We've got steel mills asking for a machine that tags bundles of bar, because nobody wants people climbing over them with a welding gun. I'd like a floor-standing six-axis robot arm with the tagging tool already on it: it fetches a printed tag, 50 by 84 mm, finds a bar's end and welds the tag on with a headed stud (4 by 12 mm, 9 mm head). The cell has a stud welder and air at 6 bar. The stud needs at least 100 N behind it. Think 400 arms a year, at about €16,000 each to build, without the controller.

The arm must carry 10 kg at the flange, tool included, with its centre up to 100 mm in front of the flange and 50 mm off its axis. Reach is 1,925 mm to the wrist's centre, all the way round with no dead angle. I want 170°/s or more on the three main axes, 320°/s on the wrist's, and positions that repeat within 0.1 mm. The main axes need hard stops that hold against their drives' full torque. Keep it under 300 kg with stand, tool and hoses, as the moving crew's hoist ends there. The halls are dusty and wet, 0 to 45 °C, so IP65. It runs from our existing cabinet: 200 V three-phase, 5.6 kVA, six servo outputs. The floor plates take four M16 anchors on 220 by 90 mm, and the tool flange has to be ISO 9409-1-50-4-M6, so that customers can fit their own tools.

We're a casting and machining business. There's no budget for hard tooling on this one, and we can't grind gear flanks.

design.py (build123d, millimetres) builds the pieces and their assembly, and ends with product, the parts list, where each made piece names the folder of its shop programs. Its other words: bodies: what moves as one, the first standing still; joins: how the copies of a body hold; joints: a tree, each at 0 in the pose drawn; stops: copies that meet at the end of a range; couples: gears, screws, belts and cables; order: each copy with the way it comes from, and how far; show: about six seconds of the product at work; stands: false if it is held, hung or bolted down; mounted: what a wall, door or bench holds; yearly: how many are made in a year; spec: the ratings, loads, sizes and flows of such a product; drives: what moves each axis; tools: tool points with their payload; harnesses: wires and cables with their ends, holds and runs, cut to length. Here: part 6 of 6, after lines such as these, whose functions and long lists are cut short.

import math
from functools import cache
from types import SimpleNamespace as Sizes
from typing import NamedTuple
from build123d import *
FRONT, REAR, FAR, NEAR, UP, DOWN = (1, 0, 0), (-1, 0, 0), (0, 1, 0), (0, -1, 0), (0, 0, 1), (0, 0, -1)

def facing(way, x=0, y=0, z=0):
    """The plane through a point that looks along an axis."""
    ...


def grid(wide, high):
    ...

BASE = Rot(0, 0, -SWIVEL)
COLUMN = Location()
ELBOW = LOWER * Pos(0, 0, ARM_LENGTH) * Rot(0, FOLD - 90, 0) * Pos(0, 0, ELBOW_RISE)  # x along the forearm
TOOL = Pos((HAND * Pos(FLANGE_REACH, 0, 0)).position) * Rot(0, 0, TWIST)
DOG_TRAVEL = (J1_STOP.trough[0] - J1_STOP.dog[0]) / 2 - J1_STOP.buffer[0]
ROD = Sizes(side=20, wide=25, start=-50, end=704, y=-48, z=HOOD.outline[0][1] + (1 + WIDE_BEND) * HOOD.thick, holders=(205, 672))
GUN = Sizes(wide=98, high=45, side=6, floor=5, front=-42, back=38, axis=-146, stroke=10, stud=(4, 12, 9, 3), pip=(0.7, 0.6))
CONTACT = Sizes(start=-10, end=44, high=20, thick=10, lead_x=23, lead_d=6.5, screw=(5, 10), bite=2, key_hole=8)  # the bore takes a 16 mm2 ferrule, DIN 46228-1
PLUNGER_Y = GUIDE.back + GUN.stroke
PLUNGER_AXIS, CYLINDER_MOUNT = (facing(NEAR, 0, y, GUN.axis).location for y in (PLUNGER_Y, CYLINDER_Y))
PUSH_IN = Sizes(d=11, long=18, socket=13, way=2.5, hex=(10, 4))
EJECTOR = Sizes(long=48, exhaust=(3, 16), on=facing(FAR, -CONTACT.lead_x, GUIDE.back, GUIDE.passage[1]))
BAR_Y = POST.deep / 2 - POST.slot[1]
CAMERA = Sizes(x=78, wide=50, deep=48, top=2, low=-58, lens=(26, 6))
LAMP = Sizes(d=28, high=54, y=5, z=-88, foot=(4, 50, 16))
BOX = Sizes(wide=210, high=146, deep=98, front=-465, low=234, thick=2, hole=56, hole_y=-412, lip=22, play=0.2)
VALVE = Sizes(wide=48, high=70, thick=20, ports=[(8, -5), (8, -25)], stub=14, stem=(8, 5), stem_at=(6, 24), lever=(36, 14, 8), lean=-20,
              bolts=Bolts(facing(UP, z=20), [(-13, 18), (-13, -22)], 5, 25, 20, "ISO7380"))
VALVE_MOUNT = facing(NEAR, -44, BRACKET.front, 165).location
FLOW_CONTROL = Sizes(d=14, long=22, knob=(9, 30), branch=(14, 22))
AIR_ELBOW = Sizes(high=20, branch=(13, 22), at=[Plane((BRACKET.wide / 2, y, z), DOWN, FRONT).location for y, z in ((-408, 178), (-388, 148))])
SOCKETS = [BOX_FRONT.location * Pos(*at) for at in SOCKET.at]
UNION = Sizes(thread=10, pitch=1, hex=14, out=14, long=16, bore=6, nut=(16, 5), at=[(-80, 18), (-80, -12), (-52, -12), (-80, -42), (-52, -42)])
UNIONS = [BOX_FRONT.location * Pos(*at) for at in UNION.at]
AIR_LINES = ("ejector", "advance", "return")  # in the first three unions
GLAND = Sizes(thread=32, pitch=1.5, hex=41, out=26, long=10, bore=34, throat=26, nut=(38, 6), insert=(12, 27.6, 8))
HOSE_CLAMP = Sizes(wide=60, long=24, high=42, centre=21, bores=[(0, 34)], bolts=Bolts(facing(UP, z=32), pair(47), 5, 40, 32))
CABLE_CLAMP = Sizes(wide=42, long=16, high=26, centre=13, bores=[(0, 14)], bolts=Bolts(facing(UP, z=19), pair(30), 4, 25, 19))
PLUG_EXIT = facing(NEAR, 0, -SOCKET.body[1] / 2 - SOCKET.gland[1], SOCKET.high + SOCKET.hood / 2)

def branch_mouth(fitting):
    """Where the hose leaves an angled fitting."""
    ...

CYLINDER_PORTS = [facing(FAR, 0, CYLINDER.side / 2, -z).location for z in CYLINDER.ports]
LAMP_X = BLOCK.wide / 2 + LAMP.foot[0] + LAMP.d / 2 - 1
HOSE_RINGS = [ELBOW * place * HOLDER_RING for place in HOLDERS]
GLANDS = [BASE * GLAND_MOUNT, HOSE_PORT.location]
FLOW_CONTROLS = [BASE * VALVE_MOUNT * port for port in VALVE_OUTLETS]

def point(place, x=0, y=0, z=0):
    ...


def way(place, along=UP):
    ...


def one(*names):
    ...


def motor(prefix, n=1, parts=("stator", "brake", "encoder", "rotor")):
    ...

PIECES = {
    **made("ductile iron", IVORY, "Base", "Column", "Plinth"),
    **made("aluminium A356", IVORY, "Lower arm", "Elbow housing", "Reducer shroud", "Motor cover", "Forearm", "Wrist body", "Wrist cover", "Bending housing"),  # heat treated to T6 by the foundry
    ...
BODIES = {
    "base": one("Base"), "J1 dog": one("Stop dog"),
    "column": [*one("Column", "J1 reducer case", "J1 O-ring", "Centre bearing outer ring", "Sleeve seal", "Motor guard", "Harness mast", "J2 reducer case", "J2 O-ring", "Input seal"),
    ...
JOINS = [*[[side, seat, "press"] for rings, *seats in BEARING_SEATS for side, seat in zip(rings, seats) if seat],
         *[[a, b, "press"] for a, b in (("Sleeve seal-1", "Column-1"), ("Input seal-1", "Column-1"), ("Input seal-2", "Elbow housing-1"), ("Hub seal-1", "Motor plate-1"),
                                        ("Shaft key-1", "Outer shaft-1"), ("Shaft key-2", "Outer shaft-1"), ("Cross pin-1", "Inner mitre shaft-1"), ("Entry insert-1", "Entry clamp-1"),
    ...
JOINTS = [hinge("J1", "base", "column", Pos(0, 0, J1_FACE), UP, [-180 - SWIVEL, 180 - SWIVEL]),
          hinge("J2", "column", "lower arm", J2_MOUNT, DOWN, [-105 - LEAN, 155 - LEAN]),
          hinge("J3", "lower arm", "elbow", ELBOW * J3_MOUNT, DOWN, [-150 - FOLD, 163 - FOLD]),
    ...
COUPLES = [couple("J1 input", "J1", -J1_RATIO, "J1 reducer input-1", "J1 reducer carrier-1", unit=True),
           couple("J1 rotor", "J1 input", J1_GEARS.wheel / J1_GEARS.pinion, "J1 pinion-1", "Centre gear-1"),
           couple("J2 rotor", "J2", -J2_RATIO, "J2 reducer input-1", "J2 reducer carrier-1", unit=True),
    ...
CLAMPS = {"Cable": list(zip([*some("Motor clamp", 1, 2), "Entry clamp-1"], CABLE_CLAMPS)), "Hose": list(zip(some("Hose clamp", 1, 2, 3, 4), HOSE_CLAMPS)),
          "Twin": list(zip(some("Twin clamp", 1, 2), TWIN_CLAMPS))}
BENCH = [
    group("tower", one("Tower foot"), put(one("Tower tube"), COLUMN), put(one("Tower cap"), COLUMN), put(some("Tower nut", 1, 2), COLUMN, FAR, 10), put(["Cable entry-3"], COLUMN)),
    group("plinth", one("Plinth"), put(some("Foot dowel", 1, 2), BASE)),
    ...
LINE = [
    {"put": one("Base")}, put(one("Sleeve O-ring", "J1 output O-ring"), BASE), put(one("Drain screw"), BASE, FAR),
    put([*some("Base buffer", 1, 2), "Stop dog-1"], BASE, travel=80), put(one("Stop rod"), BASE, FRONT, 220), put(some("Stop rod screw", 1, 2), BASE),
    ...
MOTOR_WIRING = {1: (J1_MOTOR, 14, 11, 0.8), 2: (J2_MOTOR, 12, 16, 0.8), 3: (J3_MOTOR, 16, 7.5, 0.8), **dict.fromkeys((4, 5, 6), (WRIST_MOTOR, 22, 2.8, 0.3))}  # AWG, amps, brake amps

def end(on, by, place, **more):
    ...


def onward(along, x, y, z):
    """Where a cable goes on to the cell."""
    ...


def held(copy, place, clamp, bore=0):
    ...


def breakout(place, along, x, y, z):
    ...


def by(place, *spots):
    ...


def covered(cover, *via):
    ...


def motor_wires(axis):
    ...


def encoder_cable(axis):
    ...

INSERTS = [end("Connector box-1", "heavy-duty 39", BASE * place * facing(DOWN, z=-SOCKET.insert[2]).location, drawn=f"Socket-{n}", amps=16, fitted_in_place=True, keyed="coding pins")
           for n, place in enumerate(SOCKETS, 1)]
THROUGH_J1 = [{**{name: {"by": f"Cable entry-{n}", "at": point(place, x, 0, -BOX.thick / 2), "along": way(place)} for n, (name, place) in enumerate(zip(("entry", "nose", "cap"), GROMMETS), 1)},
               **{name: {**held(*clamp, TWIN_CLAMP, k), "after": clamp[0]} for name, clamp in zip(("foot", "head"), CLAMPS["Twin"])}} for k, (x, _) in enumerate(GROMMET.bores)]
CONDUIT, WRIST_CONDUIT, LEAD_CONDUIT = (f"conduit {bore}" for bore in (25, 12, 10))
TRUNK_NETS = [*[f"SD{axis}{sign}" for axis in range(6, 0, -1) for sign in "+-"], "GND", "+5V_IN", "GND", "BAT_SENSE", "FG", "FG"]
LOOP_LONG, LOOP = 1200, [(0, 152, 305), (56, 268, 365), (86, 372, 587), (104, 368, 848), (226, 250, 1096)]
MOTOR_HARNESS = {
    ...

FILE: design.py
    "holds": {**THROUGH_J1[0], "box": breakout(BASE, DOWN, -11, BOX.hole_y, 262), "base": breakout(BASE, (0, 0.96, -0.28), -11, -172, 145),
              "tower": breakout(COLUMN, UP, -11, 0, 628), "c1": held(*CLAMPS["Hose"][2], HOSE_CLAMP), **{f"c{n}": held(*clamp, CABLE_CLAMP) for n, clamp in enumerate(CLAMPS["Cable"], 2)},
              "column": breakout(COLUMN, DOWN, 0, 137, 426), "elbow": breakout(ELBOW, NEAR, 0, 58, -183), "wrist": breakout(ELBOW, REAR, -50, 48, -6)},
    # The battery cover's leads let it be laid beside the box, so that the cells are changed with the encoders plugged in
    "runs": [["x1", 65, "box"], ["J1", 260, *by(BASE, (-55, -425, 352), (-82, -432, 318), (-58, -418, 292), (-24, -412, 296)), "box"],
             ["J2", 260, *by(BASE, (22, -425, 358), (52, -425, 342), (46, -408, 306), (8, -408, 300)), "box"], ["pb", 115, "box"],
             ["pl", 260, *by(BASE, (-40, -380, 262), (-62, -410, 250), (-80, -425, 272), (-40, -425, 284)), "box"],
             covered("sleeve", "box", 27, "entry", 246, *by(BASE, (-11, -400, 190), (-11, -340, 158)), "nose", 46, "base"),
             ["base", 130, *by(BASE, (-30, -135, 130), (-40, -90, 134)), "pe"],
             covered("sleeve", "base", 280, *by(BASE, (-11, -122, 112), (-11, -100, 60), (-11, -66, 24), (-11, -20, 28)), "foot"),
             ["foot", 530, "cap", 26, "head", 28, "tower"],
             covered(CONDUIT, "tower", 480, *by(COLUMN, (-10, 20, 678), (-6, 68, 698), (-2, 120, 672), (0, 137, 600)), "c1", 30, "column"),
             covered(LEAD_CONDUIT, "column", 340, *by(COLUMN, (-30, 142, 375), (-100, 160, 385), (-170, 155, 465)), "m1"), ["column", 335, *by(COLUMN, (-28, 150, 388), (-85, 160, 425), (-155, 130, 515)), "e1"],
             covered(LEAD_CONDUIT, "column", 205, *by(COLUMN, (18, 128, 372), (44, 95, 352), (64, 60, 372)), "m2"), ["column", 175, *by(COLUMN, (22, 138, 382), (56, 116, 370), (80, 88, 398)), "e2"],
             covered("sleeve", "column", 59, "c2"),
             # The loop's slack for the whole of J2 and J3 hangs toward the far side
             covered("sleeve", "c2", LOOP_LONG, *by(COLUMN, *LOOP), "c3", 25, "elbow"),
             covered(LEAD_CONDUIT, "elbow", 195, *by(ELBOW, (-12, 28, -200), (-45, 45, -238), (-65, 78, -230)), "m3"), ["elbow", 215, *by(ELBOW, (-8, 25, -205), (-25, 55, -240), (-48, 108, -222)), "e3"],
             covered(WRIST_CONDUIT, "elbow", 360, *by(ELBOW, (22, 18, -183), (72, 25, -152), (78, 78, -110), (55, 124, -60), (32, 112, -18)), "c4"), ["c4", 100, *by(ELBOW, (8, 44, -12)), "wrist"],
             ["wrist", 160, *by(ELBOW, (-100, 30, 25), (-112, -10, 42)), "m4"], ["wrist", 175, *by(ELBOW, (-98, 35, 30), (-110, -5, 62)), "e4"],
             ["wrist", 115, *by(ELBOW, (-98, 50, 15)), "m5"], ["wrist", 150, *by(ELBOW, (-100, 54, 12), (-112, 48, 50)), "e5"],
             ["wrist", 170, *by(ELBOW, (-135, 48, -10), (-162, 25, -11)), "m6"], ["wrist", 175, *by(ELBOW, (-135, 47, 3), (-161, 24, 7)), "e6"]],
    "wires": [*[wire for axis in MOTOR_WIRING for wire in motor_wires(axis)], *[["PE", f"x1.{pole}", f"{ring_end}.1", "2.5 mm2 green-yellow"] for pole, ring_end in enumerate(("pl", "pb", "pe"), 37)]],
    "cables": [encoder_cable(axis) for axis in MOTOR_WIRING]}

ENCODER_TRUNK = {
    "name": "Encoder trunk", "after": "Box screw-1", "ends": {"x2": INSERTS[1], "J3": {"board": "Battery board-1", "ref": "J3"}},
    "runs": [covered("twisted", "x2", 240, *by(BASE, (78, -405, 272), (84, -385, 300), (80, -425, 345), (55, -420, 360)), "J3")],
    "wires": [[net, f"x2.{pin}", f"J3.{pin}", f"AWG24 {'white' if pin % 2 else 'blue'}", 0.75 if pin in (13, 14) else 0.05] for pin, net in enumerate(TRUNK_NETS, 1)]}

BOW_LONG, BOW = 1320, [(262, -195, 1250), (215, -190, 1380), (215, -160, 1485), (300, -95, 1545), (416, -52, 1574), (530, -48, 1560)]
DROP_LONG, DROP = 1410, [(1001, 137, 1131), (906, 410, 1003), (944, 503, 745), (1032, 398, 580), (1167, 228, 608)]
LEAD_MOUTH = TOOL * facing(FAR, CONTACT.lead_x, PLUNGER_Y + CONTACT.thick, GUN.axis).location
HOSE_PACK = {
    "name": "Hose pack", "after": "Bar screw-1",
    "ends": {"cell": onward(UP, 440, -420, 20), "weld": end("Contact bar-1", "screw", LEAD_MOUTH, pins={str(pin): point(LEAD_MOUTH, *spot) for pin, spot in enumerate(grid(4.4, 4.4), 1)}),
             **{f"air{n}": end(f"Air union-{n}", "fitting", BASE * UNIONS[n - 1] * facing(DOWN, z=-UNION.long).location) for n, _ in enumerate(AIR_LINES, 1)},
             "ejector": end("Ejector-1", "fitting", TOOL * EJECTOR.on.offset(EJECTOR.long).location),
             **{line: end(f"Push-in fitting-{n}", "fitting", TOOL * CYLINDER_MOUNT * CYLINDER_PORTS[n - 1] * Pos(0, 0, PUSH_IN.long)) for n, line in enumerate(("return", "advance"), 1)},
             "lamp": end("Lamp-1", "M8 3", TOOL * facing(FAR, LAMP_X, LAMP.y + LAMP.d / 2, LAMP.z - 14).location),
             "camera": end("Camera-1", "M8 4", TOOL * facing(FAR, CAMERA.x - 12, BAR_Y, -9).location)},
    "holds": {**{f"g{n}": {"by": f"Conduit gland-{n}", "at": point(place, z=GLAND.out - 10), "along": way(place)} for n, place in enumerate(GLANDS, 1)},
              "box": breakout(BASE, DOWN, 11, BOX.hole_y, 250), **THROUGH_J1[1],
              **{f"c{n}": held(*clamp, HOSE_CLAMP) for n, clamp in enumerate(CLAMPS["Hose"][:2], 1)},
              "h2": {"by": "Holder insert-1", "at": point(HOSE_RINGS[1]), "along": way(HOSE_RINGS[1])}, "c3": held(*CLAMPS["Hose"][3], HOSE_CLAMP),
              "tool": breakout(TOOL, REAR, 50, 76, -66)},
    "runs": [covered(CONDUIT, "cell", 455, *by(BASE, (385, -420, 125), (293, -420, 209), (190, -420, 270)), "g1"), ["g1", 125, "box"],
             ["air1", 175, *by(BASE, (-55, -415, 320), (0, -425, 290)), "box"], ["air2", 155, *by(BASE, (-55, -410, 298), (0, -412, 286)), "box"], ["air3", 115, *by(BASE, (-30, -414, 296)), "box"],
             covered("sleeve", "box", 15, "entry", 246, *by(BASE, (11, -400, 190), (11, -340, 158)), "nose", 328, *by(BASE, (11, -170, 144), (12, -122, 112), (12, -100, 60), (12, -66, 23), (11, -20, 27)), "foot"),
             ["foot", 530, "cap", 26, "head"],
             covered("sleeve", "head", 555, *by(COLUMN, (24, -4, 648), (62, -14, 660), (86, -22, 615), (66, -26, 520), (62, -14, 360), (64, -40, 312)), "g2"),
             covered(CONDUIT, "g2", 445, *by(COLUMN, (85, -190, 335), (112, -228, 450), (150, -228, 545)), "c1", 521, "c2"),
             covered(CONDUIT, "c2", BOW_LONG, *by(COLUMN, *BOW), point(HOSE_RINGS[0]), *by(ELBOW, (438, ROD.y, 338)), "h2"),
             # The wrist's loop stands out to the far side, wide enough to swing over the tool's tip instead of winding on it
             covered(CONDUIT, "h2", DROP_LONG, *by(COLUMN, *DROP), "c3"),
             covered("sleeve", "c3", 90, *by(TOOL, (82, 108, -53), (76, 84, -61)), "tool"),
             ["tool", 227, *by(TOOL, (22, 92, -72), (16, 104, -112), (22, 72, -143), (23, 40, -146)), "weld"], ["tool", 197, *by(TOOL, (5, 96, -72), (-26, 92, -112), (-24, 62, -133)), "ejector"],
             ["tool", 80, "advance"], ["tool", 87, "return"],
             ["tool", 130, *by(TOOL, (30, 80, -78), (46, 88, -100)), "lamp"], ["tool", 175, *by(TOOL, (22, 88, -50), (32, 108, -22), (62, 98, -9)), "camera"]],
    # The welding lead is four thin ones, which bear the twist and end in one ferrule that isn't drawn; its pulses of some kA heat it no more than a steady 40 A
    "wires": [*[["WELD", f"cell.{pin}", f"weld.{pin}", "4 mm2 flex black", 10] for pin in (1, 2, 3, 4)],
              ["+24V", "cell.5", "lamp.1", "AWG22 flex brown", 0.13], ["0V", "cell.6", "lamp.3", "AWG22 flex blue", 0.13]],
    "cables": [*[{"kind": "PU hose 6x4", "d": 6, "from": f"air{n}", "to": line} for n, line in enumerate(AIR_LINES, 1)],
               {"kind": "Cat6 robot cable", "d": 5, "from": "cell", "to": "camera", "amps": 0.15}]}


def cell_lead(name, first, last, long, spots, kind, d, **more):
    return {"name": name, "ends": {"robot": first, "cell": last}, "runs": [["robot", long, *by(BASE, *spots), "cell"]], "cables": [{"kind": kind, "d": d, "from": "robot", "to": "cell", **more}]}


HOODS = [end(f"Socket-{n}", "heavy-duty 39", BASE * place * PLUG_EXIT.location, drawn=f"Plug-{n}", amps=16, keyed="coding pins") for n, place in enumerate(SOCKETS, 1)]
AIR_UNIONS = [end(f"Air union-{n}", "fitting", BASE * UNIONS[n - 1] * Pos(0, 0, UNION.out)) for n, _ in enumerate(AIR_LINES, 1)]
# For each of the cylinder's lines, the length and the way from the cell to its elbow, on to the hand valve, and from its flow control to the box
AIR_WAYS = [[(135,), (125, (10, -408, 166), (-26, -418, 160)), (150, (-84, -490, 240), (-83, -516, 275))],
            [(105,), (135, (5, -390, 142), (-28, -410, 140)), (135, (-57, -525, 232), (-54, -520, 280))]]


def air_hose(name, first, last, long, *spots, colour="grey"):
    return {"name": name, "ends": {"in": first, "out": last}, "runs": [["in", long, *by(BASE, *spots), "out"]], "cables": [{"kind": f"{colour} PU hose 6x4", "d": 6, "from": "in", "to": "out"}]}


def cylinder_line(n):
    line, elbow, (feed, link, riser) = AIR_LINES[n], AIR_ELBOW.at[n - 1], AIR_WAYS[n - 1]
    mouth = elbow * branch_mouth(AIR_ELBOW).location
    outside, inside = (end(f"Air elbow-{n}", "fitting", BASE * place) for place in (mouth, elbow * facing(DOWN, z=-UNION.long).location))
    valve = end("Valve body-1", "fitting", BASE * VALVE_MOUNT * facing(DOWN, *VALVE.ports[n - 1], -VALVE.stub).location)
    control = end(f"Flow control-{n}", "fitting", FLOW_CONTROLS[n - 1] * branch_mouth(FLOW_CONTROL).location)
    return [air_hose(f"Air to {line}", onward(UP, mouth.position.X, mouth.position.Y - 10, 22), outside, *feed), air_hose(f"Valve link, {line}", inside, valve, *link),
            air_hose(f"Box link, {line}", control, AIR_UNIONS[n], *riser)]


HARNESSES = [MOTOR_HARNESS, ENCODER_TRUNK, HOSE_PACK,
             cell_lead("Controller power cable", HOODS[0], onward(DOWN, -210, -507, 130), 465, [(2, -507, 110), (-98, -507, 20)], "screened motor cable", 18, amps=16),
             cell_lead("Controller signal cable", HOODS[1], onward(DOWN, 361, -507, 130), 535, [(87, -507, 95), (212, -507, 12)], "screened signal cable", 18, amps=0.75),
             air_hose("Air to ejector", onward(UP, -80, -535, 60), AIR_UNIONS[0], 310, (-109, -525, 206), (-105, -520, 285), colour="red"), *cylinder_line(1), *cylinder_line(2)]


def drive(axis, prefix, n, rated, peak, speed, **more):
    return {"joint": axis, "by": motor(prefix, n, ("stator", "rotor")), "rated": rated, "peak": peak, "speed": speed, "brake": True, **more}


product = {
    "name": "Six-axis industrial robot arm with tagging tool",
    "yearly": 400,
    "pieces": PIECES, "bodies": BODIES, "joins": JOINS, "joints": JOINTS, "couples": COUPLES,
    "stops": [{"joint": "J1 dog", "at": at, "between": ["Stop dog-1", f"Base buffer-{n}"]} for n, at in enumerate((-DOG_TRAVEL, DOG_TRAVEL), 1)]
             + [{"joint": "Plunger", "at": at, "between": one("Cylinder rod", "Cylinder body")} for at in (0, GUN.stroke)],
    # At full speed the motors run at 3,800 to 5,100 rpm, above their rated speeds; J6's motor turns with J5 as well as J4
    "drives": [drive("J1", "J1", 1, 620, 1880, 190), drive("J2", "J2", 1, 1050, 2690, 205), drive("J3", "J3", 1, 410, 1020, 210),
               drive("J4", "Wrist", 1, 60, 180, 400), drive("J5", "Wrist", 2, 33, 51, 360, **{"with": "J4"}), drive("J6", "Wrist", 3, 17, 39, 610, **{"with": "J4"}),
               {"joint": "Plunger", "by": one("Cylinder body", "Cylinder rod"), "rated": 90, "peak": 120, "speed": 500}],  # back and forward, at 6 bar
    "tools": [{"on": "Tool flange-1", "at": point(TOOL), "payload_kg": 10}],
    "harnesses": HARNESSES,
    "order": BENCH + LINE,
    "show": [{"move": {"J1": -50, "J2": 14, "J3": 4, "J5": -18, "J6": -40}, "seconds": 1.4},
             {"move": {"J1": -10, "J2": -12, "J3": -8, "J4": 50, "J5": -30, "J6": 30}, "seconds": 1.2},
             {"move": {"J1": 135, "J2": 26, "J3": -24, "J4": 0, "J5": -2, "J6": -68}, "seconds": 1.8},
             {"move": {"J2": 36, "J3": -40, "J5": 4}, "seconds": 0.7},
             {"move": {"Plunger": GUN.stroke}, "seconds": 0.3}, {"move": {"Plunger": 0}, "seconds": 0.3},
             {"move": {"J1": 0, "J2": 0, "J3": 0, "J5": 0, "J6": 0}, "seconds": 1.6}],
    "stands": False, "mounted": ["Plinth-1"],
    "spec": {"grams": 268000,
             "volts": 200, "watts": 5600, "ip": 65, "celsius": [0, 45], "mates": [["Tool flange-1", "PCD 50"]]}}
